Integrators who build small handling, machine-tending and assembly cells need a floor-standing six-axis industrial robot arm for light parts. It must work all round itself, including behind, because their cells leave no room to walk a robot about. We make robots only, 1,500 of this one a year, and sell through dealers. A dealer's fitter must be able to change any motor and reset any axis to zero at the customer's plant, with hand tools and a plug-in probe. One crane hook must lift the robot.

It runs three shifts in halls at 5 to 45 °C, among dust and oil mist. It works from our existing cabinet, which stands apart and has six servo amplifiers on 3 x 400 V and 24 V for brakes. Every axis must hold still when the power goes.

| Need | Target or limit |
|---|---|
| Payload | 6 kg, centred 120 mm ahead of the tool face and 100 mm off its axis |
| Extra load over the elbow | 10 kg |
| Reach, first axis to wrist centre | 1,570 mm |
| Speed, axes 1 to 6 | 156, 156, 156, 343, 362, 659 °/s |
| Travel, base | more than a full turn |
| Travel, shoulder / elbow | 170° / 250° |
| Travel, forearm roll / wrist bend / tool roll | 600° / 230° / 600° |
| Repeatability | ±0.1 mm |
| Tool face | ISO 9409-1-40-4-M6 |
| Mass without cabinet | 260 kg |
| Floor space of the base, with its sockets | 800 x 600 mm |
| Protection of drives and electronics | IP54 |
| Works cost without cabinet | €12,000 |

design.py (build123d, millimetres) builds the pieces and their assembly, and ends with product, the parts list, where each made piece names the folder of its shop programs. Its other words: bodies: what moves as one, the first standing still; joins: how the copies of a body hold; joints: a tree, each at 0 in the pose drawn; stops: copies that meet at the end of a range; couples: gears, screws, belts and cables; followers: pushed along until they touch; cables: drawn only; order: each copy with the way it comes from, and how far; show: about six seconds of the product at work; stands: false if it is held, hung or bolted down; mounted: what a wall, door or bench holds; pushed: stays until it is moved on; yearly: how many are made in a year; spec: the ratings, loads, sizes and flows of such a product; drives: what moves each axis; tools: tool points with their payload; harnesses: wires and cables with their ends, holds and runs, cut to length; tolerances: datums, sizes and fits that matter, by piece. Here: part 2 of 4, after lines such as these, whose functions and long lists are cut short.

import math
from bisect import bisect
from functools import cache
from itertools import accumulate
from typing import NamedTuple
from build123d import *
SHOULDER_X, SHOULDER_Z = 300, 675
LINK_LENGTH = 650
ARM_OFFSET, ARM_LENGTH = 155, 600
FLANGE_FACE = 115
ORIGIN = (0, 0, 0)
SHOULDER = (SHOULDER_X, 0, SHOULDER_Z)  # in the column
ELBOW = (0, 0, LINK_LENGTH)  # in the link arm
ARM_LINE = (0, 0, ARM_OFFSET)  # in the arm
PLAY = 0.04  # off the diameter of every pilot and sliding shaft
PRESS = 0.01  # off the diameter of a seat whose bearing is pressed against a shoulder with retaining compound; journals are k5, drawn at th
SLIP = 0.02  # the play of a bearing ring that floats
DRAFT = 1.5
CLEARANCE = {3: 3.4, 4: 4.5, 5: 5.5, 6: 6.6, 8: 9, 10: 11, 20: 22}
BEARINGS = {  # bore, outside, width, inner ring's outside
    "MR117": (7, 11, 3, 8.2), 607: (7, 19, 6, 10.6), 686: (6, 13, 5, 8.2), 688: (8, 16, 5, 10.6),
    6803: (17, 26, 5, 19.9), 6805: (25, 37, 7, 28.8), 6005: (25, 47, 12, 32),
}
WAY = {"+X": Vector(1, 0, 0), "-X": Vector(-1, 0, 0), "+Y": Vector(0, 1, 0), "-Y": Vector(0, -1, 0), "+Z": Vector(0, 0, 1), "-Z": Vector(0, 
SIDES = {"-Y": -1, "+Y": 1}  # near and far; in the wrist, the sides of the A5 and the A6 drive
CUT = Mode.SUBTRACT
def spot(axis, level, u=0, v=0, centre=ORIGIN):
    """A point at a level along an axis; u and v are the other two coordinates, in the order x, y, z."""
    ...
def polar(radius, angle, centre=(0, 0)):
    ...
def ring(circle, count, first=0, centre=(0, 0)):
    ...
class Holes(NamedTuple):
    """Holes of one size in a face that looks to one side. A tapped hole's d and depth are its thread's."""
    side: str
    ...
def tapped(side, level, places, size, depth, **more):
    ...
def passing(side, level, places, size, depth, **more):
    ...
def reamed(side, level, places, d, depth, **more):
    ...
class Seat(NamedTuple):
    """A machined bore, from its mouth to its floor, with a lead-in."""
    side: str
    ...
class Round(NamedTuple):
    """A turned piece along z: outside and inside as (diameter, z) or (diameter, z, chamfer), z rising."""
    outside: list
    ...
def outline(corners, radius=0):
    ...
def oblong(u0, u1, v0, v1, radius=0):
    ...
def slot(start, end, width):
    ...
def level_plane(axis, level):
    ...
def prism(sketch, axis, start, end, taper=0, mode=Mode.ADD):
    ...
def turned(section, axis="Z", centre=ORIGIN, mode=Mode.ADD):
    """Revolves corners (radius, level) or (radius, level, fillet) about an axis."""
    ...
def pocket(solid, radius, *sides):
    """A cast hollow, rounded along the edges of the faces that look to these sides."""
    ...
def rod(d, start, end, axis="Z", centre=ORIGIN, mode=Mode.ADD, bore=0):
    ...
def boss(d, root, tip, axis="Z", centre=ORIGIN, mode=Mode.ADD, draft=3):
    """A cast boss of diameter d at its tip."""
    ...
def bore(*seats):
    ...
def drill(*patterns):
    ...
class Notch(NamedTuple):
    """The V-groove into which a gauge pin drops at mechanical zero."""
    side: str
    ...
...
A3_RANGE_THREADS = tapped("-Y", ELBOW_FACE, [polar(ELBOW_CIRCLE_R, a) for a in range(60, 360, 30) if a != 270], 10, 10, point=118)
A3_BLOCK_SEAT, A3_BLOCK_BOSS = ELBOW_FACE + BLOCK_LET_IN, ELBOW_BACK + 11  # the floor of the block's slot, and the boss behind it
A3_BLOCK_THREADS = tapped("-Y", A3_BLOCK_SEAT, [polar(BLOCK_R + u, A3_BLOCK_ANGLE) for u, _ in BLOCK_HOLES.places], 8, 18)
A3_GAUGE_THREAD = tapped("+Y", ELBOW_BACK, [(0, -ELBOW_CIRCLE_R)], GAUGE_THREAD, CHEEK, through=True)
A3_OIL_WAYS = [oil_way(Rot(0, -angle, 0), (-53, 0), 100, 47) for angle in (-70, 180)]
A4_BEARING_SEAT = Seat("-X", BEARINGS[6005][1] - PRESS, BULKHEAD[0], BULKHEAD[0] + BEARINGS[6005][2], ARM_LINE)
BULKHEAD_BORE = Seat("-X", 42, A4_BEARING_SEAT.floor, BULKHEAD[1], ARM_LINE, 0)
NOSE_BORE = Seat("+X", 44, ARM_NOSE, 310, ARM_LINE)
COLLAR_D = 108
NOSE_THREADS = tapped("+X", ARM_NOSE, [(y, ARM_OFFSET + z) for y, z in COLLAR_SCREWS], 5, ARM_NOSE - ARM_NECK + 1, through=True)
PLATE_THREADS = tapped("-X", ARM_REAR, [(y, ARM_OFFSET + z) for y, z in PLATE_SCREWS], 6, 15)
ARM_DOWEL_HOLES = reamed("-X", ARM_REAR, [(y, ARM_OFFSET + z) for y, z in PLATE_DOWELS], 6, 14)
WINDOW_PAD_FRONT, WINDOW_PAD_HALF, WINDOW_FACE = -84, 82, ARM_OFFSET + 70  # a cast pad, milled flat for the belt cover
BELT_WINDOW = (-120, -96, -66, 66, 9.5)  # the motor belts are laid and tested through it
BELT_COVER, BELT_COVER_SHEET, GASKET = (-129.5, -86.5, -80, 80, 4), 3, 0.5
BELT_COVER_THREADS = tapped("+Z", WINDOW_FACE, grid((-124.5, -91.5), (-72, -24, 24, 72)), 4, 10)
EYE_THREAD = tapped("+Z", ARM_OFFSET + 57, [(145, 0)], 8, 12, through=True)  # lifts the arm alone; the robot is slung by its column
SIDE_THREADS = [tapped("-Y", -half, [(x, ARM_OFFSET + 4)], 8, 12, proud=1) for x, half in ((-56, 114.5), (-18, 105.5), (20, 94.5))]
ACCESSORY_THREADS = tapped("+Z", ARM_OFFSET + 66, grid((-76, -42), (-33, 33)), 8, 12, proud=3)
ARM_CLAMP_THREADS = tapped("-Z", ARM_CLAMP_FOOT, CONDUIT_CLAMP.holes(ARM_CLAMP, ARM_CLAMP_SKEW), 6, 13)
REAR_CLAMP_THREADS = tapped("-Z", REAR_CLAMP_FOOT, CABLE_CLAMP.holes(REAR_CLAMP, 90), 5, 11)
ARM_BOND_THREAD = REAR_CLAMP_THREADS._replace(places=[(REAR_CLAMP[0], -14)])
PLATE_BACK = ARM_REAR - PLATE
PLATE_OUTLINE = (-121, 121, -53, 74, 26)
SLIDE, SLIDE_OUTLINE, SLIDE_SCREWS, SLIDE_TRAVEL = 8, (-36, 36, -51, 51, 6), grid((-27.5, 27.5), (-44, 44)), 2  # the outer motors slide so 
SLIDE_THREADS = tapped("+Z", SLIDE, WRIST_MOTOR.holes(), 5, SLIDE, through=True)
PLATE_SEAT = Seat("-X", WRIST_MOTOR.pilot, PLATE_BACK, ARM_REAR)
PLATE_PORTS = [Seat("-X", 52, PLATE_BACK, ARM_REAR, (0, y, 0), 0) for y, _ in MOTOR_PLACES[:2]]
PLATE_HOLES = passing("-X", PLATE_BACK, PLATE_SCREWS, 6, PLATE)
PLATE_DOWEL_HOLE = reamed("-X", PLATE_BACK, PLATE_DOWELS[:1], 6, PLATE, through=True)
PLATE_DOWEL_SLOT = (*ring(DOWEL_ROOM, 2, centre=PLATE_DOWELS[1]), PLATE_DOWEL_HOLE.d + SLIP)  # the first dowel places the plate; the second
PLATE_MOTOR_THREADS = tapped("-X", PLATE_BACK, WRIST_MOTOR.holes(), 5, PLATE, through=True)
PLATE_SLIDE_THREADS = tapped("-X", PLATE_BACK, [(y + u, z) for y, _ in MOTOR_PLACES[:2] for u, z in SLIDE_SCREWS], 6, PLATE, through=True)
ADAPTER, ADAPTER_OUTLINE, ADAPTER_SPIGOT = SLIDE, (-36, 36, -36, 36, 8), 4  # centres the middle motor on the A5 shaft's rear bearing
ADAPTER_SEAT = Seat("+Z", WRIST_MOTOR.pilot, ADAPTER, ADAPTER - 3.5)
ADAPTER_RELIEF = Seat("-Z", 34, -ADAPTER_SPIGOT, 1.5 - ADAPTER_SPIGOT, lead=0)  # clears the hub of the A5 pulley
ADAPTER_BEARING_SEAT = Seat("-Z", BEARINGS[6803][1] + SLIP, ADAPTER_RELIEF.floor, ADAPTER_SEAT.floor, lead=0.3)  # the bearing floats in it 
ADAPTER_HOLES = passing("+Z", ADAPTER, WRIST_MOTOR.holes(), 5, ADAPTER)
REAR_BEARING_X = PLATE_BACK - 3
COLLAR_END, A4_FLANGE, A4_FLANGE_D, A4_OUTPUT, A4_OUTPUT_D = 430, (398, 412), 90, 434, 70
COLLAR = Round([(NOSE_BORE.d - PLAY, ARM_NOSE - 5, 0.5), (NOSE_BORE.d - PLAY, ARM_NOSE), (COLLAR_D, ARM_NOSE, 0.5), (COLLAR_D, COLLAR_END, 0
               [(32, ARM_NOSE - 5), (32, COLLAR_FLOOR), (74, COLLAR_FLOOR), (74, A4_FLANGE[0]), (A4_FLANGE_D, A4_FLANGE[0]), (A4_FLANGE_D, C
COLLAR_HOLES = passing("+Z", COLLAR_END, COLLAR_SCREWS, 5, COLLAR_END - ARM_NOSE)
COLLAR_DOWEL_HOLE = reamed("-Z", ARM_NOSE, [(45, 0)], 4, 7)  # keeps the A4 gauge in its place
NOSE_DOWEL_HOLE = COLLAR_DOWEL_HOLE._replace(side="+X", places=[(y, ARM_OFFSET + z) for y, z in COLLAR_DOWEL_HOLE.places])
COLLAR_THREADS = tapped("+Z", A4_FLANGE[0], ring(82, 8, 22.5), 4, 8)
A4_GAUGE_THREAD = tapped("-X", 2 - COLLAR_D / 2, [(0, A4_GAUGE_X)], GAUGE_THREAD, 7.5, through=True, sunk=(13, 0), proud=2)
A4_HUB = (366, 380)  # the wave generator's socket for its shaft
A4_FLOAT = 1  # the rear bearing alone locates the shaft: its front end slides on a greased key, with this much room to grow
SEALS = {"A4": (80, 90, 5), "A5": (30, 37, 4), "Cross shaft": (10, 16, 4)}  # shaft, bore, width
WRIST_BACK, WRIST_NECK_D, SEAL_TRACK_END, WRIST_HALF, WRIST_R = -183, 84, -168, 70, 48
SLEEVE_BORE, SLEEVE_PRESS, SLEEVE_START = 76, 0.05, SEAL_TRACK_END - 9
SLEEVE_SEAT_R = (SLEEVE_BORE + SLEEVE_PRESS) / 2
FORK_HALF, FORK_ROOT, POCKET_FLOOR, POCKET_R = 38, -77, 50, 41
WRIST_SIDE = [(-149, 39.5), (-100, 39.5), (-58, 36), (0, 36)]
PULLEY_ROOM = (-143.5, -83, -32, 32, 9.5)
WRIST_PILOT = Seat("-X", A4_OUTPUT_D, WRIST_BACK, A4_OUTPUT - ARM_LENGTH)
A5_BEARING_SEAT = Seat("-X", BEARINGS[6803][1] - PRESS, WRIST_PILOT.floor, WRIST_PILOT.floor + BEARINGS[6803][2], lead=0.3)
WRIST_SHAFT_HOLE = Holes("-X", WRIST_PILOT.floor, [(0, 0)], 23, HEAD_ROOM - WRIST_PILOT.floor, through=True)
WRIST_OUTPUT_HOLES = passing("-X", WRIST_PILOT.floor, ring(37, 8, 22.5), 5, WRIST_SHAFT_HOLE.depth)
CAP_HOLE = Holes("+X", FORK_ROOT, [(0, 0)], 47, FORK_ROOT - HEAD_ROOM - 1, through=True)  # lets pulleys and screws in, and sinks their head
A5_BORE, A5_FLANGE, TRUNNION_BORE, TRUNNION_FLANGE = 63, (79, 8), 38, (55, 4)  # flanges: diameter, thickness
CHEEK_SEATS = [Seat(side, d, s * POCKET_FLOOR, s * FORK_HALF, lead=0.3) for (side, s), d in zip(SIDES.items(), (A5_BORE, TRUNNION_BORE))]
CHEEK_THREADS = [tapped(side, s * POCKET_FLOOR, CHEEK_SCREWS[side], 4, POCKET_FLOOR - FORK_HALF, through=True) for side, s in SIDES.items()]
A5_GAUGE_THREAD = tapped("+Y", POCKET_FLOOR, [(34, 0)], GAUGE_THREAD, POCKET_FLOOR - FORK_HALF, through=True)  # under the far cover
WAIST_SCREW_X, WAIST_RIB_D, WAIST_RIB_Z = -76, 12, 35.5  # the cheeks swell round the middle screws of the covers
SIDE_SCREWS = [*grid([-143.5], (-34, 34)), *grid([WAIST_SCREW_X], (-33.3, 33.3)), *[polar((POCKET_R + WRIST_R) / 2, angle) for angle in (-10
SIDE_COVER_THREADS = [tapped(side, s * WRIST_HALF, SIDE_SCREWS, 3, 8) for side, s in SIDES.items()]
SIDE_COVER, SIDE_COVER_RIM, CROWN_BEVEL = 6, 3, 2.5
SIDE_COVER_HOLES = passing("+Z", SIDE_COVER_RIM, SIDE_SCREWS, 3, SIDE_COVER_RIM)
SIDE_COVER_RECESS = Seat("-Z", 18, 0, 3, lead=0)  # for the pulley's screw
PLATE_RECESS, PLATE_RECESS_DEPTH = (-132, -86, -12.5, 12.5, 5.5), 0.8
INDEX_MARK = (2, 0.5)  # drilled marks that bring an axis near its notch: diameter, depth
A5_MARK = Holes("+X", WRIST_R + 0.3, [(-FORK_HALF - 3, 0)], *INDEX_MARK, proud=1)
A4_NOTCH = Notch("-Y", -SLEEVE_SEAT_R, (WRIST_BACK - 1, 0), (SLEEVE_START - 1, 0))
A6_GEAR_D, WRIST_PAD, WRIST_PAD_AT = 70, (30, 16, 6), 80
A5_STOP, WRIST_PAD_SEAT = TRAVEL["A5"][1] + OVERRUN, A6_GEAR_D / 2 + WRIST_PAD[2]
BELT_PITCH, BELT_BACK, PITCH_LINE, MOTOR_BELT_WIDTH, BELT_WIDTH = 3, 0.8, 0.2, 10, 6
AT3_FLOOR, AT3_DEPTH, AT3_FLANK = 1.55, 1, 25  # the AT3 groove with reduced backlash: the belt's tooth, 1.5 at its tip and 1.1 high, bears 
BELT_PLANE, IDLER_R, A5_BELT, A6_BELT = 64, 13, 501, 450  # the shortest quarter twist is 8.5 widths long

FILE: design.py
class Pulley(NamedTuple):
    """Teeth from z = 0 to its width, then a hub and a nose that bears on a bearing's inner ring."""
    teeth: int
    bore: float
    width: float
    hub: tuple  # diameter, length
    nose: tuple = (0, 0)  # diameter, length
    keyway: tuple = (KEY[1], KEYWAY)  # width, depth
    bearing: int = 0  # seated in the hub's end
    flanged: bool = False

    @property
    def radius(self):
        return self.teeth * BELT_PITCH / (2 * math.pi) - PITCH_LINE

    @property
    def length(self):
        return self.width + self.hub[1] + self.nose[1]

    def grooves(self):
        """The AT3 profile, with a crest on the x axis."""
        floor = [(self.radius - AT3_DEPTH, s * AT3_FLOOR / 2) for s in (1, -1)]
        gap = outline([*floor, polar(1.2 * AT3_DEPTH, -AT3_FLANK, floor[1]), polar(1.2 * AT3_DEPTH, AT3_FLANK, floor[0])])
        return Sketch([Rot(0, 0, (k + 0.5) * 360 / self.teeth) * gap for k in range(self.teeth)])

    def seat(self, start=0, way=1):
        return Hub(start + way * (self.width - 1), start + way * (self.width + 5), *("+X", "+Y")[::way])

    def set_screw(self):
        return tapped("+Y", self.hub[0] / 2, [(0, self.seat().flat)], 4, (self.hub[0] - self.bore) / 2, through=True)

    def blank(self):
        tip, top = 2 * self.radius, self.width + self.hub[1]
        outside = [(tip, 0, 0.3), (tip, self.width, 0.3), (self.hub[0], self.width), (self.hub[0], top, 0.3)]
        outside += [(self.nose[0], top), (self.nose[0], self.length)] if self.nose[1] else []
        if self.bearing:
            _, seat, width, _ = BEARINGS[self.bearing]
            return Round(outside, [(self.bore, 0, 0.3), (self.bore, top - width), (seat - PRESS, top - width), (seat - PRESS, top, 0.3)])
        return Round(outside, [(self.bore, 0, 0.3), (self.bore, self.length, 0.3)])


# Each belt is guided by one bought pulley with two flanges; the pulleys on the three shafts are plain
MOTOR_PULLEY = Pulley(40, 14, 12, (28, 11), keyway=(5, 2.3), flanged=True)
WRIST_PULLEY = Pulley(36, 8, 8, (10.4, 2), flanged=True)
A4_PULLEY = Pulley(40, 25, 12, (33, 10), nose=(31, 1))
A5_REAR_PULLEY = Pulley(40, 17, 12, (28, 9), nose=(19.5, 2))
A5_FRONT_PULLEY = Pulley(36, 17, 9, (28, 16), bearing=607)
A6_FRONT_PULLEY = Pulley(36, 7, 9, (20, 9))


def belt_span(length):
    """From the idlers to the A5 line, for a belt of this pitch length."""
    wrapped = WRIST_PULLEY.teeth * BELT_PITCH + math.pi * (IDLER_R + BELT_BACK / 2 - PITCH_LINE)
    return round((length - wrapped) / 2 - (BELT_PLANE - IDLER_R), 1)


A4_PULLEY_X = BULKHEAD[0] - A4_PULLEY.length
A5_REAR_PULLEY_X = REAR_BEARING_X + BEARINGS[6803][2] + A5_REAR_PULLEY.length
IDLERS = [(-belt_span(length), s * (BELT_PLANE - IDLER_R)) for length, s in zip((A5_BELT, A6_BELT), SIDES.values())]
A5_FRONT_PULLEY_X, A6_FRONT_PULLEY_X = (ARM_LENGTH + x - IDLER_R - A5_FRONT_PULLEY.width / 2 for x, _ in IDLERS)
BELT_R = WRIST_PULLEY.radius + BELT_BACK / 2

# Each pair of idlers is pressed together with its spindle and a slide, which is drawn back in a groove to tension the belt and clamped by two screws
IDLER_SLIDE_WIDTH, IDLER_SLIDE_FACES, IDLER_SCREWS, IDLER_TRAVEL = 16, (-6, 6.5), (53, 63), 1.5
IDLER_SLIDE_END = IDLER_SCREWS[1] - 1  # the centre of its round end
GROOVE_FLOOR = BELT_PLANE - IDLER_R + IDLER_SLIDE_FACES[0]
IDLER_THREADS = [tapped(side, s * GROOVE_FLOOR, [(x + u, 0) for u in IDLER_SCREWS], 4, GROOVE_FLOOR - FORK_HALF, through=True) for (side, s), (x, _) in zip(SIDES.items(), IDLERS)]
SPINDLE_HOLE = reamed("+Z", IDLER_SLIDE_WIDTH / 2, [(0, 0)], 8, IDLER_SLIDE_WIDTH, through=True)
SPINDLE_D, SPINDLE_SHOULDER, SPINDLE_HALF = SPINDLE_HOLE.d + 0.03, BELT_R - 2.5, BELT_R + 3
IDLER_SPINDLE = Round([(6, -SPINDLE_HALF, 0.4), (6, -SPINDLE_SHOULDER), (SPINDLE_D, -SPINDLE_SHOULDER, 0.3), (SPINDLE_D, SPINDLE_HOLE.level), (11, SPINDLE_HOLE.level), (11, SPINDLE_HOLE.level + 3),
                       (8, SPINDLE_HOLE.level + 3), (8, SPINDLE_SHOULDER), (6, SPINDLE_SHOULDER), (6, SPINDLE_HALF, 0.4)])
ROLLER_D, ROLLER_RIM = 2 * IDLER_R - BELT_BACK, 28
IDLER_ROLLER = Round([(ROLLER_RIM, -4.5), (ROLLER_RIM, -3.5), (ROLLER_D, -3.5), (ROLLER_D, 3.5), (ROLLER_RIM, 3.5), (ROLLER_RIM, 4.5)], [(11, -4.5), (11, -2.5), (13 - PRESS, -2.5), (13 - PRESS, 4.5, 0.3)])


def drive_tube(stock, hollow, journal, start, rear_shoulder, front_shoulder, end):
    outside = [(journal, start, 0.5), (journal, rear_shoulder), (stock, rear_shoulder), (stock, front_shoulder), (journal, front_shoulder), (journal, end, 0.5)]
    return Round(outside, [(hollow, start), (hollow, end)])


# Three shafts, one inside the other. The innermost runs in the motor's spline, in a ball bearing at its front, and in one at its middle that a rubber boot holds in the A5 tube
A6_BEARING_X, STEADY_X = A5_FRONT_PULLEY_X + A5_FRONT_PULLEY.length - BEARINGS[607][2], 160
A4_SHAFT = drive_tube(28, 20, 25, A4_PULLEY_X, A4_BEARING_SEAT.floor, *(x - A4_FLOAT for x in A4_HUB))
A5_SHAFT = drive_tube(18, 12, 17, REAR_BEARING_X, A5_REAR_PULLEY_X, A4_OUTPUT, A6_BEARING_X - 0.5)
A6_BAR, A6_REAR = 8, BEARINGS["MR117"][0] - SLIP  # the middle bearing is slid up to the step between them, and bonded there with retaining compound
A6_SPLINE, A6_SPLINE_ENDS = Teeth(12, 0.5, A6_REAR / 2, 25, 0), (PLATE_BACK - ADAPTER - 17, PLATE_BACK - ADAPTER + 1)
A6_NECK = (4.6, A6_SPLINE_ENDS[1] + 8)  # lets the hob run out: diameter, front end
A6_SHAFT = Round([(A6_REAR, A6_SPLINE_ENDS[0], 0.5), (A6_REAR, A6_SPLINE_ENDS[1]), (A6_NECK[0], A6_SPLINE_ENDS[1]), A6_NECK, (A6_REAR, A6_NECK[1]), (A6_REAR, STEADY_X),
                  (A6_BAR, STEADY_X), (A6_BAR, A6_BEARING_X), (A6_FRONT_PULLEY.bore, A6_BEARING_X), (A6_FRONT_PULLEY.bore, A6_FRONT_PULLEY_X + A6_FRONT_PULLEY.length, 0.5)])
A4_HUBS = [A4_PULLEY.seat(A4_PULLEY_X), Hub(sum(A4_HUB) / 2 - A4_FLOAT, 0)]
A5_HUBS = [A5_REAR_PULLEY.seat(A5_REAR_PULLEY_X, -1), A5_FRONT_PULLEY.seat(A5_FRONT_PULLEY_X)]
A6_HUBS = [A6_FRONT_PULLEY.seat(A6_FRONT_PULLEY_X)]

SWIVEL_HALF, SWIVEL_HUB_R, SWIVEL_NECK_D, SWIVEL_NOSE = 36, 40, 71, 64
A5_OUTPUT, A5_OUTPUT_D, A6_FRONT, A6_OUTPUT, A6_OUTPUT_D, TRUNNION_TIP = -21, 40, 90, 101, 48, 24
SWIVEL_RECESS = Seat("-Y", A5_BORE + 2, -SWIVEL_HALF, A5_OUTPUT - 2)
SWIVEL_PILOT = Seat("-Y", A5_OUTPUT_D, SWIVEL_RECESS.floor, A5_OUTPUT, lead=0.3)
SWIVEL_BEARING_SEAT = Seat("+Y", BEARINGS[6805][1] - PRESS, SWIVEL_HALF, TRUNNION_TIP)  # takes the bearing and then the seal
GEAR_ROOM = Seat("+Y", 34, SWIVEL_BEARING_SEAT.floor, A5_OUTPUT + 5, lead=0)
A6_SEAT = Seat("+X", 56, SWIVEL_NOSE, 50)
A6_PASSAGE = Holes("+X", A6_SEAT.floor, [(0, 0)], 25, 40, through=True)
SWIVEL_HOLES = passing("-Y", A5_OUTPUT, ring(25, 8, 22.5), 4, GEAR_ROOM.floor - A5_OUTPUT)
SWIVEL_THREADS = tapped("+X", SWIVEL_NOSE, ring(64, 8, 22.5), 3, 10)
SWIVEL_MARK = Holes("-Y", -SWIVEL_NECK_D / 2, [(WRIST_R + 4, 0)], *INDEX_MARK)
A5_NOTCH = Notch("+Y", SWIVEL_HALF, (28, 0), (SWIVEL_HUB_R - 1, 0))
# The mitre gears run in fluid grease, which is pressed in at one plug and out at the other
GREASE_WAYS = [Holes("+X", SWIVEL_HUB_R, [(0, 0)], 5, SWIVEL_HUB_R - GEAR_ROOM.d / 2, through=True, frame=Rot(0, angle, 0)) for angle in (135, -135)]
GREASE_THREADS = [way._replace(d=6, depth=10, tapped=True, through=False) for way in GREASE_WAYS]
# The holder of the A6 gauge stands on the gear's front, under two of its screws, and at the flange's side, where it clears the fork at any bend
A6_HOLDER, A6_HOLDER_BORE, A6_HOLDER_TOP, A6_HOLDER_WEB = (24, 39, -18, 18, 2), 53, 109, 5
A6_HOLDER_HOLES = passing("+Z", A6_HOLDER_TOP, SWIVEL_THREADS.places[::7], 3, A6_HOLDER_TOP - A6_FRONT, sunk=(6, A6_HOLDER_TOP - A6_FRONT - A6_HOLDER_WEB))
A6_GAUGE_THREAD = tapped("+X", A6_HOLDER[1], [(0, A6_OUTPUT + 2)], GAUGE_THREAD, A6_HOLDER[1] - A6_HOLDER_BORE / 2, through=True)
CHEEK_TOP, TRUNNION_TOP = POCKET_FLOOR + A5_FLANGE[1], POCKET_FLOOR + TRUNNION_FLANGE[1]
A5_SEAL_AT, CROSS_SEAL_AT = SWIVEL_HALF - SEALS["A5"][2], CHEEK_TOP - 11
# The A5 gear alone locates the swivel: the trunnion slides in its bearing. Of the cross shaft's bearings, the outer one floats
TRUNNION = Round([(25 - SLIP, TRUNNION_TIP, 0.5), (25 - SLIP, A5_SEAL_AT), (30, A5_SEAL_AT, 0.5), (30, FORK_HALF), (TRUNNION_BORE - PLAY, FORK_HALF, 0.5), (TRUNNION_BORE - PLAY, POCKET_FLOOR),
                  (TRUNNION_FLANGE[0], POCKET_FLOOR), (TRUNNION_FLANGE[0], TRUNNION_TOP, 0.3), (26, TRUNNION_TOP), (26, CHEEK_TOP, 0.5)],
                 [(16 - PRESS, TRUNNION_TIP, 0.3), (16 - PRESS, TRUNNION_TIP + 5), (14, TRUNNION_TIP + 5), (14, CROSS_SEAL_AT), (16 + SLIP, CROSS_SEAL_AT), (16 + SLIP, CHEEK_TOP, 0.3)])
# The spacer takes the pulley screw's pull from one inner ring to the other; it is hardened and plunge-ground, as the cross shaft's seal runs on it
SPACER_D, SPACER_BORE, SPACER_ENDS = SEALS["Cross shaft"][0], BEARINGS[688][0] + SLIP, (TRUNNION_TIP + 5, CHEEK_TOP - 5)
WASHER_SEAT = CHEEK_TOP + WRIST_PULLEY.length + 1
CROSS_SHAFT_END = WASHER_SEAT - 0.3
CROSS_SHAFT = Round([(MITRE_BORE, 8, 0.3), (MITRE_BORE, MITRE_BACK + SHIM), (10, MITRE_BACK + SHIM), (10, TRUNNION_TIP), (8, TRUNNION_TIP), (8, CROSS_SHAFT_END, 0.3)])
CROSS_SHAFT_THREAD = tapped("+Z", CROSS_SHAFT_END, [(0, 0)], 4, 8.5)
PULLEY_HUB = Hub(CHEEK_TOP + 5, 0)

# Tool flange to ISO 9409-1-40-4-M6: pilot 50 h8, centre bore 25 H7, dowel hole 6 H7
FLANGE_WEB = 4
TOOL_FLANGE = Round([(9 - PLAY, A6_OUTPUT - 2, 0.3), (9 - PLAY, A6_OUTPUT), (49.98, A6_OUTPUT, 1), (49.98, FLANGE_FACE, 0.5)],
                    [(4, A6_OUTPUT - 2), (4, A6_OUTPUT + FLANGE_WEB), (25, A6_OUTPUT + FLANGE_WEB), (25, FLANGE_FACE, 0.5)])
TOOL_THREADS = tapped("+Z", FLANGE_FACE, ring(40, 4, 45), 6, FLANGE_FACE - A6_OUTPUT, through=True)
TOOL_DOWEL = reamed("+Z", FLANGE_FACE, [(0, 20)], 6, FLANGE_FACE - A6_OUTPUT, through=True)
FLANGE_HOLES = passing("+Z", FLANGE_FACE, ring(38, 8, 22.5), 3, FLANGE_FACE - A6_OUTPUT, sunk=(6, 4))
FLANGE_DOWEL_D, FLANGE_DOWEL_PRESS = 4, 0.02  # the m6 dowel is pressed into the loose flange (P7) and slips into the gear, whose bearing thus takes no pressing force
FLANGE_DOWEL_HOLE = reamed("+Z", FLANGE_FACE, [(0, -19)], FLANGE_DOWEL_D - FLANGE_DOWEL_PRESS, FLANGE_FACE - A6_OUTPUT, through=True)  # the flange fits its gear one way only
A6_DOWEL_HOLE = reamed("+Z", A6_OUTPUT, FLANGE_DOWEL_HOLE.places, FLANGE_DOWEL_D + SLIP, 7)  # the gear is ordered with this hole to E7
A6_NOTCH = Notch("+X", 25, (0, A6_OUTPUT - 1), (0, A6_OUTPUT + 6))


# ---------------------------------------------------------------- base
@cache
def base_skin(stock=0):
    with BuildPart() as duct:
        spread, top = DUCT_TOP * math.tan(math.radians(1.1)), DUCT_TOP + stock
        loft([oblong(DUCT_BACK - 1.48 * stock, -170, -DUCT_HALF - spread, DUCT_HALF + spread), Pos(0, 0, top) * oblong(DUCT_BACK - stock / 8, -170, -DUCT_HALF, DUCT_HALF)])
        turned([(0, 0), (192, 0), (192 + spread, top), (0, top)], mode=CUT)
    with BuildPart() as skin:
        turned(BASE_SECTION)
        add(duct.part)
        for angle in (0, 120, 240):
            prism(Rot(0, 0, angle) * outline([(186, -FOOT_WIDTH / 2 - 14), (FOOT_R, -FOOT_WIDTH / 2), (FOOT_R, FOOT_WIDTH / 2), (186, FOOT_WIDTH / 2 + 14)], 14), "Z", 0, FOOT_HEIGHT, 3)
        prism(Rot(0, 0, LOOP_START) * oblong(112, 192, -18, 18), "Z", 10, RIM_TOP, 3)
    return skin.part


def make_base_frame():
    with BuildPart() as base:
        add(base_skin())
        split(bisect_by=level_plane("X", TOE), keep=Keep.BOTTOM)
        turned(BASE_HOLLOW, mode=CUT)
        prism(oblong(*TUNNEL), "X", DUCT_BACK, -170, mode=CUT)
        bore(BASE_SEAT, BASE_SUMP)
        drill(BASE_CASE_THREADS, ANCHOR_HOLES, LOCATING_HOLES, WEEP_HOLES, DUCT_THREAD, *DRUM_THREADS, BASE_CLAMP_THREADS, STOP_THREADS, BASE_DOWEL_HOLES, BOX_THREADS, A1_DRAIN, plug_thread(A1_DRAIN))
    return base.part


def make_drum_shell():
    with BuildPart() as shell:
        revolve(Plane.XZ * oblong(DRUM_R - DRUM_SHEET, DRUM_R, DRUM_BOTTOM, DRUM_TOP), Axis.Z, DRUM_ARC)
        drill(*[passing("+X", DRUM_R, [(0, DRUM_SCREW_Z)], 6, DRUM_SHEET, frame=Rot(0, 0, angle)) for angle in DRUM_SCREW_ANGLES])
    return shell.part


def stop_track(width):
    inner = STOP_FOOT / 2 - STOP_R
    return oblong(inner - width, inner, -STOP_END, STOP_END, 5.5)


def make_stop_housing():
    with BuildPart() as housing:
        prism(oblong(*STOP_HOUSING), "Z", DUCT_TOP, STOP_HOUSING_TOP, STOP_DRAFT)
        prism(stop_track(STOP_FOOT), "Z", DUCT_TOP, DUCT_TOP + STOP_FOOT_HEIGHT, mode=CUT)
        prism(stop_track(STOP_NECK), "Z", DUCT_TOP, STOP_HOUSING_TOP, mode=CUT)
        drill(STOP_HOLES, STOP_DOWEL_HOLES, *STOP_BUFFER_THREADS)
        groove(A1_NOTCH)
    return housing.part


def slider_outlines():
    """The foot that runs in the track, and the post that the dog strikes."""
    half, (wide, thick) = (STOP_FOOT - STOP_PLAY) / 2, STOP_POST
    return oblong(-half, half, -STOP_LENGTH / 2, STOP_LENGTH / 2, 3), oblong(half - wide, half, -thick / 2, thick / 2, 2)


def make_trailing_stop():
    foot, post = slider_outlines()
    with BuildPart() as stop:
        extrude(foot, STOP_FOOT_HEIGHT - STOP_PLAY)
        extrude(post, STOP_TOP - DUCT_TOP)
    return stop.part


def make_stop_dog():
    return make_round(STOP_DOG)


def plan(size):
    return oblong(-size[0] / 2, size[0] / 2, -size[1] / 2, size[1] / 2, 2)


def make_block(size, *holes):
    with BuildPart() as block:
        extrude(plan(size), size[2])
        drill(*holes)
    return block.part


def make_buffer_pad():
    return make_block(PAD_SIZE, PAD_HOLE)


def make_stop_block():
    return make_block(BLOCK_SIZE, BLOCK_HOLES)


def make_buffer_block():
    return make_block(BUFFER_BLOCK, BUFFER_BLOCK_HOLES, BUFFER_THREAD)


def box_outline(draft=0):
    """The top and the near side carry sockets and are square; the other two have draft."""
    face = oblong(-BOX_HALF, BOX_HALF - draft, BOX_BOTTOM + draft, BOX_TOP)
    return face.chamfer_2d(5 + 1.3 * draft, 5 + 1.3 * draft, face.vertices())


def box_skin():
    return loft([level_plane("X", BOX_BACK) * box_outline(), level_plane("X", DUCT_BACK) * box_outline(2)], mode=Mode.PRIVATE)


def box_mouth():
    half, bottom, top, post = BOX_HALF - BOX_WALL, BOX_BOTTOM + BOX_WALL, BOX_TOP - BOX_WALL, 11
    side = [(half - post, bottom), (half - post, bottom + post), (half, bottom + post), (half, top - post), (half - post, top - post), (half - post, top)]
    return outline([*side, *[(-u, v) for u, v in side[::-1]]], 5)


def box_room(stock=0):
    with BuildPart() as room:
        add(pocket(prism(box_mouth(), "X", BOX_BACK, BOX_INSIDE, DRAFT, Mode.PRIVATE), 2.5, "+X"))
        for place in [*BOARD_THREADS.places, *BOND_THREAD.places]:
            boss(11 - stock / 10, BOX_INSIDE, BOARD_X - stock, "X", spot("X", 0, *place), CUT)
    return room.part


def make_connector_box():
    with BuildPart() as box:
        add(box_skin())
        add(box_room(), mode=CUT)
        bore(FITTING_SEAT)
        prism(oblong(*POWER_WINDOW), "Z", BOX_TOP - 10, BOX_TOP, mode=CUT)
        drill(BOX_HOLES, LID_THREADS, BOARD_THREADS, BOND_THREAD, POWER_THREADS, DATA_SOCKET_HOLE, PROBE_SOCKET_HOLE, SPARE_PORTS, EARTH_THREAD)
    return box.part


def lid_blank(opening=None):
    with BuildSketch() as blank:
        add(box_outline())
        if opening:
            add(opening, mode=CUT)
        with Locations(LID_THREADS.places):
            Circle((LID_SPACER_D if opening else CLEARANCE[5]) / 2, mode=CUT)
    return blank.sketch


def make_box_lid():
    with BuildPart() as lid:
        extrude(lid_blank(), LID_SHEET)
    return lid.part


def make_box_gasket():
    with BuildPart() as gasket:
        extrude(lid_blank(box_mouth()), LID_GASKET)
    return gasket.part


def make_resolver_board():
    with BuildPart() as board:
        with BuildSketch():
            Rectangle(*BOARD_SIZE[:2])
            with Locations(BOARD_HOLES):
                Circle(1.6, mode=CUT)
        extrude(amount=BOARD_SIZE[2])
    return board.part


# ---------------------------------------------------------------- column
def cheek_outline():
    with BuildSketch() as cheek:
        with BuildLine():
            arc = CenterArc(SHOULDER_XZ, CHEEK_R, -46, 211)
            Polyline(arc @ 1, arc @ 1 + (arc % 1) * 170, (250, 480), arc @ 0)
        make_face()
    return cheek.sketch

def column_side(corners, drop):
    """A side of the column, rounded above, its foot lowered by the machining stock."""
    heel, toe, *upper = map(Vector, corners)
    face = outline([*[p + (p - q) * (drop / (q.Y - p.Y)) for p, q in ((heel, upper[-1]), (toe, upper[0]))], *upper])
    return face.fillet_2d(14, [v for v in face.vertices() if v.Y > COLUMN_FOOT + 1])


def shoulder_hub(mode=Mode.ADD, stock=0):
    turned([(0, CHEEK_BACK - 4), (132, CHEEK_BACK - 4), (121, CHEEK_BACK + 7), (114, A2_MOTOR_FACE - 6), (108 - stock, A2_MOTOR_FACE + stock), (0, A2_MOTOR_FACE + stock)], "Y", SHOULDER, mode)
    rib = outline([(COLUMN_PARTING, -14), (-30, -12), (-30, 12), (COLUMN_PARTING, 14)])
    for way, start, end in [*[(way, 100, way.level + FACE_STOCK) for way in A2_OIL_WAYS], (A2_DRAIN, 15, A2_DRAIN.level - 4)]:
        extrude(way.frame * (Plane.YZ.offset(start) * rib.fillet_2d(9, rib.vertices().group_by(Axis.X)[-1])), end - start, mode=mode)


@cache
def column_room(stock=0):
    """The trough in which the A1 motor stands, and the pocket under the A2 motor."""
    with BuildPart() as room:
        add(pocket(prism(oblong(-90, 90, CHEEK_BACK - 2, TROUGH_FAR, 12), "Z", TROUGH_FLOOR, 660, mode=Mode.PRIVATE), 4, "-Z"))
        prism(oblong(*A1_MOTOR_PAD), "Z", TROUGH_FLOOR, A1_MOTOR_FACE + stock, mode=CUT)
        add(pocket(loft([level_plane("Y", CHEEK_BACK) * outline(FRONT_POCKET_NEAR, 12), level_plane("Y", TROUGH_FAR) * outline(FRONT_POCKET_FAR, 12)], mode=Mode.PRIVATE), 3, "-Y", "+Y"))
        shoulder_hub(CUT, stock)
        for start, end in COLUMN_WEBS:
            prism(oblong(start, end, COLUMN_FOOT, SHOULDER_Z) - Pos(SHOULDER_XZ) * Face(Wire.make_circle(WEB_SADDLE_R)), "Y", COLUMN_PARTING, COLUMN_FAR, mode=CUT)
        boss(DOG_BOSS, COLUMN_FOOT, DOG_TOP + 12, centre=DOG_HOLE.centre, mode=CUT)
    return room.part


@cache
def column_skin(stock=0):
    with BuildPart() as skin:
        near = column_side(COLUMN_NEAR_SIDE, 6)
        loft([level_plane("Y", COLUMN_PARTING) * near, level_plane("Y", COLUMN_FAR) * column_side(COLUMN_FAR_SIDE, 2.4)])
        fillet(skin.faces().sort_by(Axis.Y)[-1].edges().sort_by(Axis.Z)[1:], 8)
        prism(near, "Y", COLUMN_PARTING, COLUMN_RIBS, 3)
        fillet(skin.faces().sort_by(Axis.Y)[0].edges().sort_by(Axis.Z)[1:], 4)
        for panel in COLUMN_PANELS:
            add(pocket(prism(outline(panel, 12), "Y", COLUMN_RIBS, CHEEK_FACE, 8, Mode.PRIVATE), 5, "+Y"), mode=CUT)
        prism(outline(PANEL_LEDGE, 4), "Y", COLUMN_PARTING, COLUMN_RIBS + 4, 3)
        for face in (CHEEK_FACE, CHEEK_BACK):
            prism(cheek_outline(), "Y", COLUMN_PARTING, face, 6)
        boss(248, COLUMN_PARTING, CHEEK_FACE - 8, "Y", SHOULDER, draft=8)
        shoulder_hub(stock=stock)
        prism(Pos(A2_BLOCKS[1][0]) * Rot(0, 0, A2_BLOCK_ANGLES[1]) * oblong(-20, 20, 8, 50, 4), "Y", COLUMN_PARTING, CHEEK_FACE - 12, 3)
        prism(Pos(HOOD_CLAMP) * Rot(0, 0, HOOD_SLOPE) * oblong(-18, 18, -41, 41, 9), "Y", COLUMN_PARTING, HOOD_CLAMP_FOOT - stock, 3)
    return skin.part


def sling_slots(mode):
    eye = Pos(SLING_SLOT) * oblong(-11, 11, -23, 23, 10.5)
    return [prism(eye, "Y", *wall, mode=mode) for wall in ((COLUMN_RIBS, CHEEK_BACK), (TROUGH_FAR - 2, COLUMN_FAR))]


def block_seats():
    half = BUFFER_BLOCK[1] / 2 + 0.05
    return [Pos(centre) * Rot(0, 0, angle) * oblong(-28, 40, -half, half, 6.5) for (centre, _), angle in zip(A2_BLOCKS, A2_BLOCK_ANGLES)]


def column_ports(mode):
    """The leads of the A1 and A2 motors cross the column through these."""
    return [rod(44, COLUMN_RIBS, CHEEK_BACK + 1, "Y", spot("Y", 0, *BRANCH_HOLE), mode), rod(44, TROUGH_FAR - 1, COLUMN_FAR + 1, "Y", spot("Y", 0, *FAR_PORT), mode)]


def make_column():
    with BuildPart() as column:
        add(column_skin())
        split(bisect_by=level_plane("Z", COLUMN_FOOT))
        add(column_room(), mode=CUT)
        sling_slots(CUT)
        for seat in block_seats():
            prism(seat, "Y", COLUMN_RIBS, BLOCK_SEAT, mode=CUT)
        column_ports(CUT)
        bore(COLUMN_PILOT, COLUMN_GLAND, A1_MOTOR_GLAND, A1_MOTOR_SEAT, A2_RECESS, A2_SEAT, A2_SUMP, A2_WELL, A2_MOTOR_GLAND, A2_MOTOR_SEAT, DOG_HOLE)
        drill(COLUMN_OUTPUT_HOLES, A1_MOTOR_THREADS, A2_CASE_THREADS, A2_MOTOR_THREADS, A2_RANGE_HOLES, A2_BLOCK_THREADS, A2_GAUGE_THREAD)
        drill(HOOD_CLAMP_THREADS, COLUMN_CLAMP_THREADS, COLUMN_BOND_THREAD, COVER_THREADS, COLUMN_DOWEL_HOLES)
        drill(A1_FILLER, A2_DRAIN, *A2_OIL_WAYS, *map(plug_thread, [A1_FILLER, A2_DRAIN, *A2_OIL_WAYS]))
    return column.part


def cover_spinning():
    with BuildPart() as dish:
        rod(2 * COVER_R, COLUMN_FOOT - COVER_SKIRT, COLUMN_FOOT)
        fillet(dish.edges().sort_by(Axis.Z)[-1], COVER_BEND + COVER_SHEET)
        hollow = rod(2 * (COVER_R - COVER_SHEET), COLUMN_FOOT - COVER_SKIRT, COVER_UNDER, mode=Mode.PRIVATE).solid()
        add(hollow.fillet(COVER_BEND, hollow.edges().sort_by(Axis.Z)[-1:]), mode=CUT)
    return dish.part


def make_turntable_cover():
    with BuildPart() as cover:
        add(cover_spinning())
        prism(oblong(-COVER_R, COVER_R, HATCH_SEAM - HATCH_GAP / 2, 2 * COVER_R), "Z", COLUMN_FOOT - COVER_SKIRT, COLUMN_FOOT, mode=CUT)
        rod(COVER_EYE, COVER_UNDER, COLUMN_FOOT, mode=CUT)
        prism(slot(*COVER_SLOT), "Z", COVER_UNDER, COLUMN_FOOT, mode=CUT)
        drill(COVER_HOLES, COVER_DOG_HOLE, COVER_GAUGE_HOLES, HOOD_HOLES, SEAM_HOLES)
    return cover.part


def make_turntable_hatch():
    with BuildPart() as hatch:
        add(cover_spinning())
        split(bisect_by=level_plane("Y", HATCH_SEAM + HATCH_GAP / 2), keep=Keep.BOTTOM)
        drill(HATCH_HOLES)
    return hatch.part


def make_hatch_strap():
    with BuildPart() as strap:
        extrude(oblong(*HATCH_STRAP), STRAP_SHEET)
        drill(STRAP_THREADS)
    return strap.part


def gauge_arm_blank():
    with BuildSketch() as blank:
        add(outline([*GAUGE_ARM_SIDE, *[(x, -y) for x, y in GAUGE_ARM_SIDE[::-1]]]))
        Circle(COVER_EYE / 2, mode=CUT)
        fillet(blank.vertices(), 4)
    return blank.sketch


def make_gauge_arm():
    with BuildPart() as arm:
        prism(gauge_arm_blank(), "Z", COVER_UNDER - GAUGE_ARM, COVER_UNDER)
        drill(GAUGE_ARM_HOLES, GAUGE_DOWEL_HOLES, A1_GAUGE_THREAD)
    return arm.part


def bent_leg(start, end, length, outward):
    """A leg bent square off an edge of the hood's cheek, outward or toward the column."""
    sheet = level_plane("Y", HOOD_SIDE)
    a, b = sheet.from_local_coords(start), sheet.from_local_coords(end)
    away, up = (b - a).normalized().cross(sheet.z_dir), sheet.z_dir * (1 if outward else -1)
    centre = a + up * (HOOD_BEND + HOOD_SHEET * outward)
    with BuildSketch(Plane(centre, away, away.cross(up))) as leg:
        Circle(HOOD_BEND + HOOD_SHEET)
        Circle(HOOD_BEND, mode=CUT)
        Rectangle(10, 10, align=(Align.MIN, Align.MAX), mode=Mode.INTERSECT)
        add(oblong(HOOD_BEND, HOOD_BEND + HOOD_SHEET, 0, length))
    extrude(leg.sketch, (b - a).length, dir=(b - a).normalized())


def make_cable_hood():
    with BuildPart() as hood:
        prism(outline(HOOD_CHEEK), "Y", HOOD_SIDE, HOOD_SIDE - HOOD_SHEET)
        bent_leg(*HOOD_CHEEK[:2], HOOD_FOOT, True)
        bent_leg(*HOOD_CHEEK[3:], HOOD_ROOF, False)
        drill(passing("+Z", COLUMN_FOOT + HOOD_SHEET, HOOD_HOLES.places, 5, HOOD_SHEET))
    return hood.part


def make_round(piece, *holes):
    with BuildPart() as part:
        turned(piece.section())
        drill(*holes)
    return part.part


def make_clamp_spacer():
    return make_round(CLAMP_SPACER)


# ---------------------------------------------------------------- link arm
LINK_PLANE = Plane((0, LINK_PARTING, 0), (0, 0, 1), (0, 1, 0))


def lug_outline(radii, half, stand_off):
    """A lug about the x axis. Each flank meets flat a buffer that stands so far off the radius at the angle half."""
    apex = (stand_off / math.sin(math.radians(half)), 0)
    with BuildSketch() as lug:
        Circle(radii[1])
        Circle(radii[0], mode=CUT)
        add(outline([apex, *[polar(2 * radii[1], s * half, apex) for s in (-1, 1)]]), mode=Mode.INTERSECT)
        fillet(lug.vertices(), 4)
    return lug.sketch


def elbow_lug_outline():
    return Pos(0, LINK_LENGTH) * Rot(0, 0, -90) * lug_outline(A3_LUG_RADII, A3_LUG_HALF, PAD_SEAT - FACE_STOCK)


def shoulder_lug(stock):
    root, shape = LINK_INNER - 1, Rot(0, 0, 90 + LUG_ANGLE) * lug_outline(A2_LUG_RADII, A2_LUG_HALF, BUFFER_LENGTH)
    with BuildPart() as lug:
        prism(Face(shape.wire().offset_2d(LUG_BLEND + 1)), "Y", LINK_PARTING + 4, root)
        prism(shape, "Y", root, CHEEK_FACE - LUG_GAP + stock, DRAFT)
        fillet([edge for face in lug.faces() for wire in face.inner_wires() for edge in wire.edges()], LUG_BLEND)
    return lug.part


@cache
def link_skin(stock=0):
    with BuildPart() as skin:
        add(flowing([(z, -half, half, outer - LINK_PARTING, LINK_INNER - LINK_PARTING, LINK_FULLNESS) for z, half, outer in LINK_ROWS], LINK_PLANE))
        for centre, r in ((ORIGIN, LINK_FOOT_R), (ELBOW, LINK_HEAD_R)):
            turned([(0, LINK_RIM), (r - 3, LINK_RIM), (r - 0.5, LINK_RIM + 3), (r, LINK_PARTING), (r - 1.1 - stock / 20, LINK_FACE + stock), (0, LINK_FACE + stock)], "Y", centre)
        add(shoulder_lug(stock))
        prism(elbow_lug_outline(), "Y", LINK_INNER - 8, ELBOW_FACE - LUG_GAP + stock, DRAFT)
    return skin.part


def link_windows():
    with BuildSketch() as lower:
        with BuildLine():
            arc = CenterArc((0, 0), 83, 160, 220)
            corner = arc @ 1 + (arc % 1) * ((LOWER_WINDOW_TOP - (arc @ 1).Y) / (arc % 1).Y)
            Polyline(arc @ 1, corner, (-corner.X, corner.Y), arc @ 0)
        make_face()
        fillet(lower.vertices().group_by(Axis.Y)[-1], 8)
    with BuildSketch() as upper:
        add(oblong(-UPPER_WINDOW_WIDTH / 2, UPPER_WINDOW_WIDTH / 2, UPPER_WINDOW_FOOT, LINK_LENGTH, 28))
        with Locations((0, LINK_LENGTH)):
            Circle(67)
        fillet(upper.vertices().filter_by_position(Axis.Y, LINK_LENGTH - 60, LINK_LENGTH - 40), 25)
    return lower.sketch, upper.sketch


@cache
def link_openings():
    with BuildPart() as openings:
        for window in link_windows():
            add(pocket(prism(window, "Y", WINDOW_FLOOR, -260, 1.1, Mode.PRIVATE), 3, "+Y"))
    return openings.part


def clamp_cradle():
    """The conduit's clamp slides in from the upper window, up to a ledge that puts it over its screws"""
    half, ledge = CONDUIT_CLAMP.half + 1, LINK_CLAMP_Z - CONDUIT_CLAMP.length / 2 - 1
    with BuildPart() as cradle:
        prism(oblong(-70, 70, ledge - 8, LINK_CLAMP_Z + 17), "Y", -240, LINK_CLAMP_FOOT + CRADLE_DEPTH)
        prism(oblong(-half, half, ledge, LINK_LENGTH, 3), "Y", LINK_CLAMP_FOOT, LINK_PARTING, mode=CUT)
        prism(oblong(-22, 22, 0, LINK_LENGTH), "Y", LINK_CLAMP_FOOT, LINK_PARTING, mode=CUT)
    return cradle.part


@cache
def link_room():
    with BuildPart() as room:
        add(flowing([(z, -half, half, outer - LINK_PARTING, inner - LINK_PARTING, LINK_FULLNESS - 1) for z, half, inner, outer in LINK_ROOM_ROWS], LINK_PLANE))
        prism(outline(LINK_SOLE), "X", -80, 80, mode=CUT)
        add(clamp_cradle(), mode=CUT)
        add(link_openings())
    return room.part


def make_link_arm():
    with BuildPart() as link:
        add(link_skin())
        add(link_room(), mode=CUT)
        for z, r, angle in HUB_FLATS:
            prism(Pos(0, z) * Rot(0, 0, angle) * oblong(r - HUB_FLAT, r + 1, -25, 25), "Y", LINK_FACE, LINK_RIM, mode=CUT)
        for flank in PAD_THREADS:
            extrude(flank.seats()[0] * oblong(-PAD_SIZE[0], PAD_SIZE[0], *sorted(sum(WAY[flank.side]) * v for v in (-PAD_SIZE[1] / 2, PAD_SIZE[1]))), 2 * FACE_STOCK, mode=CUT)
        bore(*LINK_PILOTS, *LINK_GLANDS, *LINK_SCREW_FACES)
        drill(LINK_FOOT_HOLES, LINK_HEAD_HOLES, LINK_CLAMP_HOLES, LINK_BOND_THREAD, LINK_FACE_THREADS, *PAD_THREADS)
        groove(A2_NOTCH, A3_NOTCH)
    return link.part


# ---------------------------------------------------------------- arm
ARM_PLANE = Plane(ARM_LINE, (1, 0, 0), (0, -1, 0))


def arm_tube(rows):
    return flowing([(x, below, above, -half, half, n) for x, half, below, above, n in rows], ARM_PLANE)


def window_pad():
    """As cast: it has draft both ways from the parting, and its top is still to be milled."""
    with BuildPart() as pad:
        for s in SIDES.values():
            prism(oblong(ARM_REAR - 5, WINDOW_PAD_FRONT, BELT_ROOM[3] + 3, WINDOW_FACE + 3.5), "Y", 0, s * WINDOW_PAD_HALF, 1.1)
        split(bisect_by=level_plane("X", ARM_REAR))
    return pad.part


def block_slot():
    half = BLOCK_SIZE[1] / 2 + 0.05
    return Rot(0, 0, A3_BLOCK_ANGLE) * oblong(BLOCK_R - 30, BLOCK_R + 24, -half, half, 6.5)


@cache
def arm_skin(stock=0):
    with BuildPart() as skin:
        add(arm_tube(ARM_ROWS))
        add(window_pad())
        turned([(0, ELBOW_FACE - stock), (ELBOW_R - 2 - stock, ELBOW_FACE - stock), (ELBOW_R, ELBOW_FACE + 2), (ELBOW_R + 0.5, ELBOW_BACK), (101, ELBOW_BACK), (97, ELBOW_BACK + 12),
                (94, A3_MOTOR_FACE - 5), (89 - stock, A3_MOTOR_FACE + stock), (0, A3_MOTOR_FACE + stock)], "Y")
        turned([(0, ARM_NECK - 3), (COLLAR_D / 2 + stock / 2, ARM_NECK - 1), (COLLAR_D / 2 + stock / 2, ARM_NOSE), (0, ARM_NOSE)], "X", ARM_LINE)
        prism(outline(SADDLE, 8), "Y", A3_MOTOR_FACE - 2, -46, 3)
        prism(outline([(-70, 60), (70, 60), (82, 140), (-100, 140)], 8), "Y", -44, -68, 3)
        prism(Rot(0, 0, A3_BLOCK_ANGLE) * oblong(85, ELBOW_R - 1, -20, 20, 10), "Y", ELBOW_BACK - 1, A3_BLOCK_BOSS, 3)
        for way in A3_OIL_WAYS:
            add(way.seats()[0] * rod(28, -15, FACE_STOCK, mode=Mode.PRIVATE))
        prism(Pos(ARM_CLAMP) * oblong(-32, 32, -25, 25, 8), "Z", ARM_CLAMP_FOOT, ARM_OFFSET - 20)
        prism(Pos(REAR_CLAMP) * oblong(-10, 10, -42, 22, 5), "Z", REAR_CLAMP_FOOT, ARM_OFFSET - 40)
        rod(24, ARM_OFFSET, EYE_THREAD.level, "Z", (*EYE_THREAD.places[0], 0))
    return skin.part


@cache
def arm_room(stock=0):
    with BuildPart() as room:
        add(arm_tube(ARM_ROOM_ROWS))
        prism(oblong(*BELT_ROOM), "X", ARM_REAR - 10, BULKHEAD[0])
        rod(37, ARM_REAR, ARM_NOSE + 10, "X", ARM_LINE)
        add([place * rod(18, -21, 0, mode=Mode.PRIVATE) for place in seats([*SIDE_THREADS, ACCESSORY_THREADS])], mode=CUT)  # bosses keep these threads out of the shafts' room
    return room.part


def make_arm_housing():
    with BuildPart() as arm:
        add(arm_skin())
        add(arm_room(), mode=CUT)
        split(bisect_by=level_plane("Z", WINDOW_FACE), keep=Keep.BOTTOM)
        prism(block_slot(), "Y", ELBOW_FACE, A3_BLOCK_SEAT, mode=CUT)
        prism(oblong(*BELT_WINDOW), "Z", BELT_ROOM[3], WINDOW_FACE, mode=CUT)
        bore(A3_RECESS, A3_SEAT, A3_SUMP, A3_MOTOR_GLAND, A3_MOTOR_SEAT, A4_BEARING_SEAT, BULKHEAD_BORE, NOSE_BORE)
        drill(A3_CASE_THREADS, A3_MOTOR_THREADS, A3_RANGE_THREADS, A3_BLOCK_THREADS, A3_GAUGE_THREAD, *A3_OIL_WAYS, *map(plug_thread, A3_OIL_WAYS))
        drill(NOSE_THREADS, NOSE_DOWEL_HOLE, PLATE_THREADS, ARM_DOWEL_HOLES, BELT_COVER_THREADS)
        drill(EYE_THREAD, *SIDE_THREADS, ACCESSORY_THREADS, ARM_CLAMP_THREADS, REAR_CLAMP_THREADS, ARM_BOND_THREAD)
    return arm.part


def belt_cover_blank(opening=None):
    with BuildSketch() as blank:
        add(oblong(*BELT_COVER))
        if opening:
            add(opening, mode=CUT)
        with Locations(BELT_COVER_THREADS.places):
            Circle(CLEARANCE[BELT_COVER_THREADS.d] / 2, mode=CUT)
    return blank.sketch


def make_belt_cover():
    with BuildPart() as cover:
        extrude(belt_cover_blank(), BELT_COVER_SHEET)
    return cover.part


def make_belt_gasket():
    with BuildPart() as gasket:
        extrude(belt_cover_blank(oblong(*BELT_WINDOW)), GASKET)
    return gasket.part


def make_motor_plate():
    with BuildPart() as plate:
        prism(oblong(*PLATE_OUTLINE), "X", PLATE_BACK, ARM_REAR)
        bore(PLATE_SEAT, *PLATE_PORTS)
        prism(slot(*PLATE_DOWEL_SLOT), "X", PLATE_BACK, ARM_REAR, mode=CUT)
        drill(PLATE_HOLES, PLATE_DOWEL_HOLE, PLATE_MOTOR_THREADS, PLATE_SLIDE_THREADS)
    return plate.part


def motor_slide_blank():
    slots = [slot((u - SLIDE_TRAVEL, v), (u + SLIDE_TRAVEL, v), CLEARANCE[6]) for u, v in SLIDE_SCREWS]
    with BuildSketch() as blank:
        add(oblong(*SLIDE_OUTLINE))
        Circle(WRIST_MOTOR.pilot / 2 + 0.15, mode=CUT)
        add(slots, mode=CUT)
    return blank.sketch


def make_motor_slide():
    with BuildPart() as slide:
        extrude(motor_slide_blank(), SLIDE)
        drill(SLIDE_THREADS)
    return slide.part


def make_motor_adapter():
    with BuildPart() as adapter:
        extrude(oblong(*ADAPTER_OUTLINE), ADAPTER)
        rod(WRIST_MOTOR.pilot - PLAY, -ADAPTER_SPIGOT, 0)
        bore(ADAPTER_SEAT, ADAPTER_RELIEF, ADAPTER_BEARING_SEAT)
        drill(ADAPTER_HOLES)
    return adapter.part


def make_shaft(shaft, hubs):
    with BuildPart() as part:
        turned(shaft.section())
        hub_seats(shaft.outside[-1][0], *hubs)
    return part.part

def make_a4_shaft():
    return make_shaft(A4_SHAFT, A4_HUBS)


def make_a5_shaft():
    return make_shaft(A5_SHAFT, A5_HUBS)


def make_a6_shaft():
    with BuildPart() as shaft:
        add(make_shaft(A6_SHAFT, A6_HUBS))
        prism(A6_SPLINE.gaps(), "Z", *A6_SPLINE_ENDS, mode=CUT)
    return shaft.part


def make_pulley(p):
    with BuildPart() as pulley:
        turned(p.blank().section())
        prism(p.grooves(), "Z", 0, p.width, mode=CUT)
        for z in (-1, p.width) * p.flanged:
            rod(round(2 * p.radius + 4), z, z + 1, bore=p.bore)
        keyway(p.bore, -1, p.length, *p.keyway)
        if p.seat().flat < p.length:
            drill(p.set_screw())
    return pulley.part


def make_a4_pulley():
    return make_pulley(A4_PULLEY)


def make_a5_rear_pulley():
    return make_pulley(A5_REAR_PULLEY)


def make_a5_front_pulley():
    return make_pulley(A5_FRONT_PULLEY)


def make_a6_front_pulley():
    return make_pulley(A6_FRONT_PULLEY)


# ---------------------------------------------------------------- wrist
def make_wrist_collar():
    return make_round(COLLAR, COLLAR_HOLES, COLLAR_DOWEL_HOLE, COLLAR_THREADS, A4_GAUGE_THREAD)


def wrist_side(grown=0, longer=0):
    """The wrist seen from the side: a waisted shank that ends in a round head."""
    upper = [(x - (grown + longer) * (k == 0), z + grown) for k, (x, z) in enumerate(WRIST_SIDE)]
    r, neck = WRIST_R + grown, upper[-1][1]
    upper[-1] = (-math.sqrt(r * r - neck * neck), neck)
    with BuildSketch() as side:
        with BuildLine():
            shank = Polyline(*upper[::-1], *[(x, -z) for x, z in upper])
            ThreePointArc(shank @ 1, (r, 0), shank @ 0)
        make_face()
        fillet(side.vertices().filter_by_position(Axis.X, -120, -10), 50)
        fillet(side.vertices().group_by(Axis.X)[0], 6)
    return side.sketch.face()


def belt_way(stock=0):
    return oblong(PULLEY_ROOM[1] - 25, 0, stock - 29, 29 - stock)


def belt_pocket(stock=0):
    x0, x1, z0, z1, corner = PULLEY_ROOM
    with BuildSketch() as pocket:
        add(oblong(x0 + stock, x1 - stock, z0 + stock, z1 - stock, corner))
        add(belt_way(stock))
        Circle(POCKET_R - stock)
    return pocket.sketch.face()


def fork_room():
    with BuildPart() as room:
        prism(oblong(FORK_ROOT, 80, -FORK_HALF, FORK_HALF, 2.5), "Z", -60, 60)
        for s in (1, -1):
            prism(Rot(0, 0, s * A5_STOP) * oblong(WRIST_PAD_AT - 20, WRIST_PAD_AT + 15, *sorted((s * 20, s * WRIST_PAD_SEAT))), "Y", -30, 30)
    return room.part


def slide_groove(idler):
    return slot((PULLEY_ROOM[1] - 10, 0), (idler[0] + IDLER_SLIDE_END + IDLER_TRAVEL, 0), IDLER_SLIDE_WIDTH + 0.1)


@cache
def wrist_skin(stock=0):
    with BuildPart() as skin:
        for s in SIDES.values():
            stations = [(0, 1.5, 10), (FORK_HALF + 8, 0.4, 10), (WRIST_HALF, 0, 0)] + [(WRIST_HALF + stock, -0.1, 0)] * bool(stock)
            loft([level_plane("Y", s * y) * wrist_side(grown, longer) for y, grown, longer in stations], ruled=True)
            for z in (-WAIST_RIB_Z, WAIST_RIB_Z):
                boss(WAIST_RIB_D - stock / 20, s * FORK_HALF, s * (WRIST_HALF + stock), "Y", (WAIST_SCREW_X, 0, z), draft=DRAFT)
        turned([(0, WRIST_BACK), (WRIST_NECK_D / 2, WRIST_BACK), (WRIST_NECK_D / 2, -152), (37, -140), (0, -140)], "X")
    return skin.part


def make_wrist_body():
    with BuildPart() as body:
        add(wrist_skin())
        add(fork_room(), mode=CUT)
        turned([(SLEEVE_SEAT_R - 0.5, WRIST_BACK), (SLEEVE_SEAT_R, WRIST_BACK + 0.5), (SLEEVE_SEAT_R, SEAL_TRACK_END), (50, SEAL_TRACK_END), (50, WRIST_BACK)], "X", mode=CUT)
        prism(oblong(*PULLEY_ROOM), "Y", -WRIST_HALF, WRIST_HALF, mode=CUT)
        for s, idler in zip(SIDES.values(), IDLERS):
            prism(belt_pocket(), "Y", s * POCKET_FLOOR, s * WRIST_HALF, mode=CUT)
            prism(slide_groove(idler), "Y", s * GROOVE_FLOOR, s * POCKET_FLOOR, mode=CUT)
        bore(WRIST_PILOT, A5_BEARING_SEAT, *CHEEK_SEATS)
        drill(WRIST_SHAFT_HOLE, WRIST_OUTPUT_HOLES, CAP_HOLE, *CHEEK_THREADS, *SIDE_COVER_THREADS, *IDLER_THREADS, A5_GAUGE_THREAD, A5_MARK)
        groove(A4_NOTCH)
    return body.part


def seal_sleeve(stock=0):
    """stock: left on track and bore for grinding."""
    track, inside = SEALS["A4"][0] + 2 * stock, SLEEVE_BORE - 2 * stock
    return Round([(SEALS["A4"][0] - 2, SLEEVE_START), (track, SLEEVE_START + 2 + 2 * stock), (track, SEAL_TRACK_END)], [(inside, SLEEVE_START), (inside, SEAL_TRACK_END, 0.5 + stock)])


def make_seal_sleeve():
    return make_round(seal_sleeve())


def cover_crown():
    return wrist_side(-9)


def make_wrist_cover():
    with BuildPart() as cover:
        extrude(cover_crown(), SIDE_COVER)
        chamfer(cover.faces().sort_by(Axis.Z)[-1].edges(), CROWN_BEVEL)
        extrude(wrist_side(), SIDE_COVER_RIM)
        prism(oblong(*PLATE_RECESS), "Z", SIDE_COVER - PLATE_RECESS_DEPTH, SIDE_COVER, mode=CUT)
        bore(SIDE_COVER_RECESS)
        drill(SIDE_COVER_HOLES)
    return cover.part


def wrist_gasket_blank():
    with BuildSketch() as blank:
        add(wrist_side())
        add(belt_pocket(), mode=CUT)
        with Locations(SIDE_SCREWS):
            Circle(CLEARANCE[3] / 2, mode=CUT)
    return blank.sketch


def make_wrist_gasket():
    with BuildPart() as gasket:
        extrude(wrist_gasket_blank(), GASKET)
    return gasket.part


def make_a5_buffer():
    return make_block(WRIST_PAD)


def idler_slide_outline():
    half = IDLER_SLIDE_WIDTH / 2
    return (slot((half, 0), (IDLER_SLIDE_END, 0), IDLER_SLIDE_WIDTH) + oblong(-half, 2 * half, -half, half, 2)).face()


def idler_slot():
    return slot((IDLER_SCREWS[0] - IDLER_TRAVEL, 0), (IDLER_SCREWS[1] + IDLER_TRAVEL, 0), 4.4)


def make_idler_slide():
    with BuildPart() as slide:
        prism(idler_slide_outline(), "Y", *IDLER_SLIDE_FACES)
        prism(idler_slot(), "Y", *IDLER_SLIDE_FACES, mode=CUT)
        drill(SPINDLE_HOLE)
    return slide.part


def make_idler_spindle():
    return make_round(IDLER_SPINDLE)


def make_idler_roller():
    return make_round(IDLER_ROLLER)


@cache
def swivel_skin(stock=0):
    with BuildPart() as skin:
        half, tip = SWIVEL_HALF + stock, SWIVEL_HUB_R - (SWIVEL_HALF + stock) * math.tan(math.radians(DRAFT))
        turned([(0, -half), (tip, -half), (SWIVEL_HUB_R, 0), (tip, half), (0, half)], "Y")
        rod(SWIVEL_NECK_D, 0, SWIVEL_NOSE, "X")
    return skin.part


def make_swivel_housing():
    with BuildPart() as swivel:
        add(swivel_skin())
        bore(SWIVEL_RECESS, SWIVEL_PILOT, SWIVEL_BEARING_SEAT, GEAR_ROOM, A6_SEAT)
        drill(A6_PASSAGE, SWIVEL_HOLES, SWIVEL_THREADS, SWIVEL_MARK, *GREASE_WAYS, *GREASE_THREADS)
        groove(A5_NOTCH)
    return swivel.part
